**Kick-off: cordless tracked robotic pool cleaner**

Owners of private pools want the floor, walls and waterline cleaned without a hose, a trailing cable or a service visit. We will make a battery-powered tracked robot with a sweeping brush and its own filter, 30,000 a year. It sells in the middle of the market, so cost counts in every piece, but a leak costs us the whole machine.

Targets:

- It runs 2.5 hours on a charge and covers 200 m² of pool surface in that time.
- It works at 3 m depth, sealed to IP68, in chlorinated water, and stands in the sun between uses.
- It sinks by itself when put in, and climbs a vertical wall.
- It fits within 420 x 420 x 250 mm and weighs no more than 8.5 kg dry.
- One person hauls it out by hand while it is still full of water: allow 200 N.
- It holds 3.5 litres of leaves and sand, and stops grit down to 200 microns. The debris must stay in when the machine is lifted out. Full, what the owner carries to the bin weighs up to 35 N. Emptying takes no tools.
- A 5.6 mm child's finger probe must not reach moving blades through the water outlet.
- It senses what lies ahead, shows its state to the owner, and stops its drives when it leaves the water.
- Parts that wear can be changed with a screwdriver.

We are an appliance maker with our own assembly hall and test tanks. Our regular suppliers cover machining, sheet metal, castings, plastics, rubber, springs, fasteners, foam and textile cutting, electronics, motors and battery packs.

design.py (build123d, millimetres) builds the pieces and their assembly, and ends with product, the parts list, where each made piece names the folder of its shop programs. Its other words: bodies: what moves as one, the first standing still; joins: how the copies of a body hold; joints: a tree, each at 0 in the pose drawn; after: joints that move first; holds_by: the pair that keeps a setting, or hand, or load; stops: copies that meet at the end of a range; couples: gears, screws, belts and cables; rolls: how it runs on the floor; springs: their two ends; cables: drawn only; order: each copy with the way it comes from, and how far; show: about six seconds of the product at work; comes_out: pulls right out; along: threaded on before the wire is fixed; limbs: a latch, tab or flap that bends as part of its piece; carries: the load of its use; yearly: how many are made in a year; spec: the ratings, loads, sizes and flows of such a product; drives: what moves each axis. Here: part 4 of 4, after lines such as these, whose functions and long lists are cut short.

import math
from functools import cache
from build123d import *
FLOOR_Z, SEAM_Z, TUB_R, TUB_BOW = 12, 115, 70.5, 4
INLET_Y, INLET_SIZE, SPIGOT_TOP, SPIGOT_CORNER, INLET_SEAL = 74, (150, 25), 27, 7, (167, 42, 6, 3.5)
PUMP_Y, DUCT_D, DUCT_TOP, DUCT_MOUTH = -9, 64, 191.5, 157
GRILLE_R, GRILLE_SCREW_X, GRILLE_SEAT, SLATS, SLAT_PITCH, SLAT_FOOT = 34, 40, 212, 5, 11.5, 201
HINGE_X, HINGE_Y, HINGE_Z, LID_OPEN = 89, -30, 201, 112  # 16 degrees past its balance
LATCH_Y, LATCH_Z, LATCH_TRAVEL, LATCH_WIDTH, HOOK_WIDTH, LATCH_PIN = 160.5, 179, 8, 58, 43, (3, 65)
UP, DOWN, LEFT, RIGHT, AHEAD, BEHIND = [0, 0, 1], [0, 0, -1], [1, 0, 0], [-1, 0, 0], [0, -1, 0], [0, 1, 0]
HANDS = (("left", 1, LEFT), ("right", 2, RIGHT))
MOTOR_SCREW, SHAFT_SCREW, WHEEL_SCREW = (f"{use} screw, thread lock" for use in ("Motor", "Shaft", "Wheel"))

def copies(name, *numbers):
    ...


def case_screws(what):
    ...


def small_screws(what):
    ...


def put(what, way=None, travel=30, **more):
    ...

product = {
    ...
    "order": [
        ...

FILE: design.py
        *[step for hand, n, way in HANDS for step in (
            put([f"Brush gear-{n}", f"Pinion-{n}"], way, 80),
            put([case_screws("brushes")[n - 1], f"{SHAFT_SCREW}-{n}"], way, 100),
            put(f"Idler gear-{n}", way, 65),
            put(f"@{hand} drive wheel", way, 55),
            put(f"@{hand} idler wheel", way, 55),
            put(copies("Wheel washer", n, n + 2), way),
            put(copies(WHEEL_SCREW, n, n + 2), way),
            put(f"Track-{n}", in_place="wound"),  # it is stretched and pushed on over both wheels
            put(f"Side plate-{n}", way, 55),
            put(copies("Wheel disc", n, n + 2), way),
            put([screw for k in (n, n + 2) for screw in small_screws("discs")[3 * k - 3 : 3 * k]], way),
            put(copies("Wheel cap", n, n + 2), way),
        )],
    ],
    "show": [
        {"move": {"button": 2.3}, "seconds": 0.2},
        {"light": True, "move": {"button": 0, "propeller": 720}, "seconds": 0.4},
        {"move": {"left track": 360, "right track": 360, "propeller": 5040, "inlet flap": 70}, "seconds": 2.7, "steady": True},
        {"move": {"latch": LATCH_TRAVEL, "inlet flap": 0}, "seconds": 0.4},
        {"move": {"lid": LID_OPEN}, "seconds": 1.2},
        {"move": {"basket": 160}, "seconds": 1},
    ],
    "spec": {
        "size": [380, 380, 225], "grams": 7500, "volts": 22.2, "watts": 62, "ip": 68, "run_hours": 2.5, "depth_m": 3, "use": "underwater, outdoor",
        "flows": [{"of": "water", "bar": 0.05, "in": [0, INLET_Y, FLOOR_Z + 2], "out": [0, PUMP_Y + SLAT_PITCH / 2, GRILLE_SEAT], "open": {"inlet flap": 70}}],
        "loads": [{"on": "Top shell-1", "newtons": 200, "way": UP, "at": [0, -168, 221]}],  # hauled out by its handle, full of water
    },
}
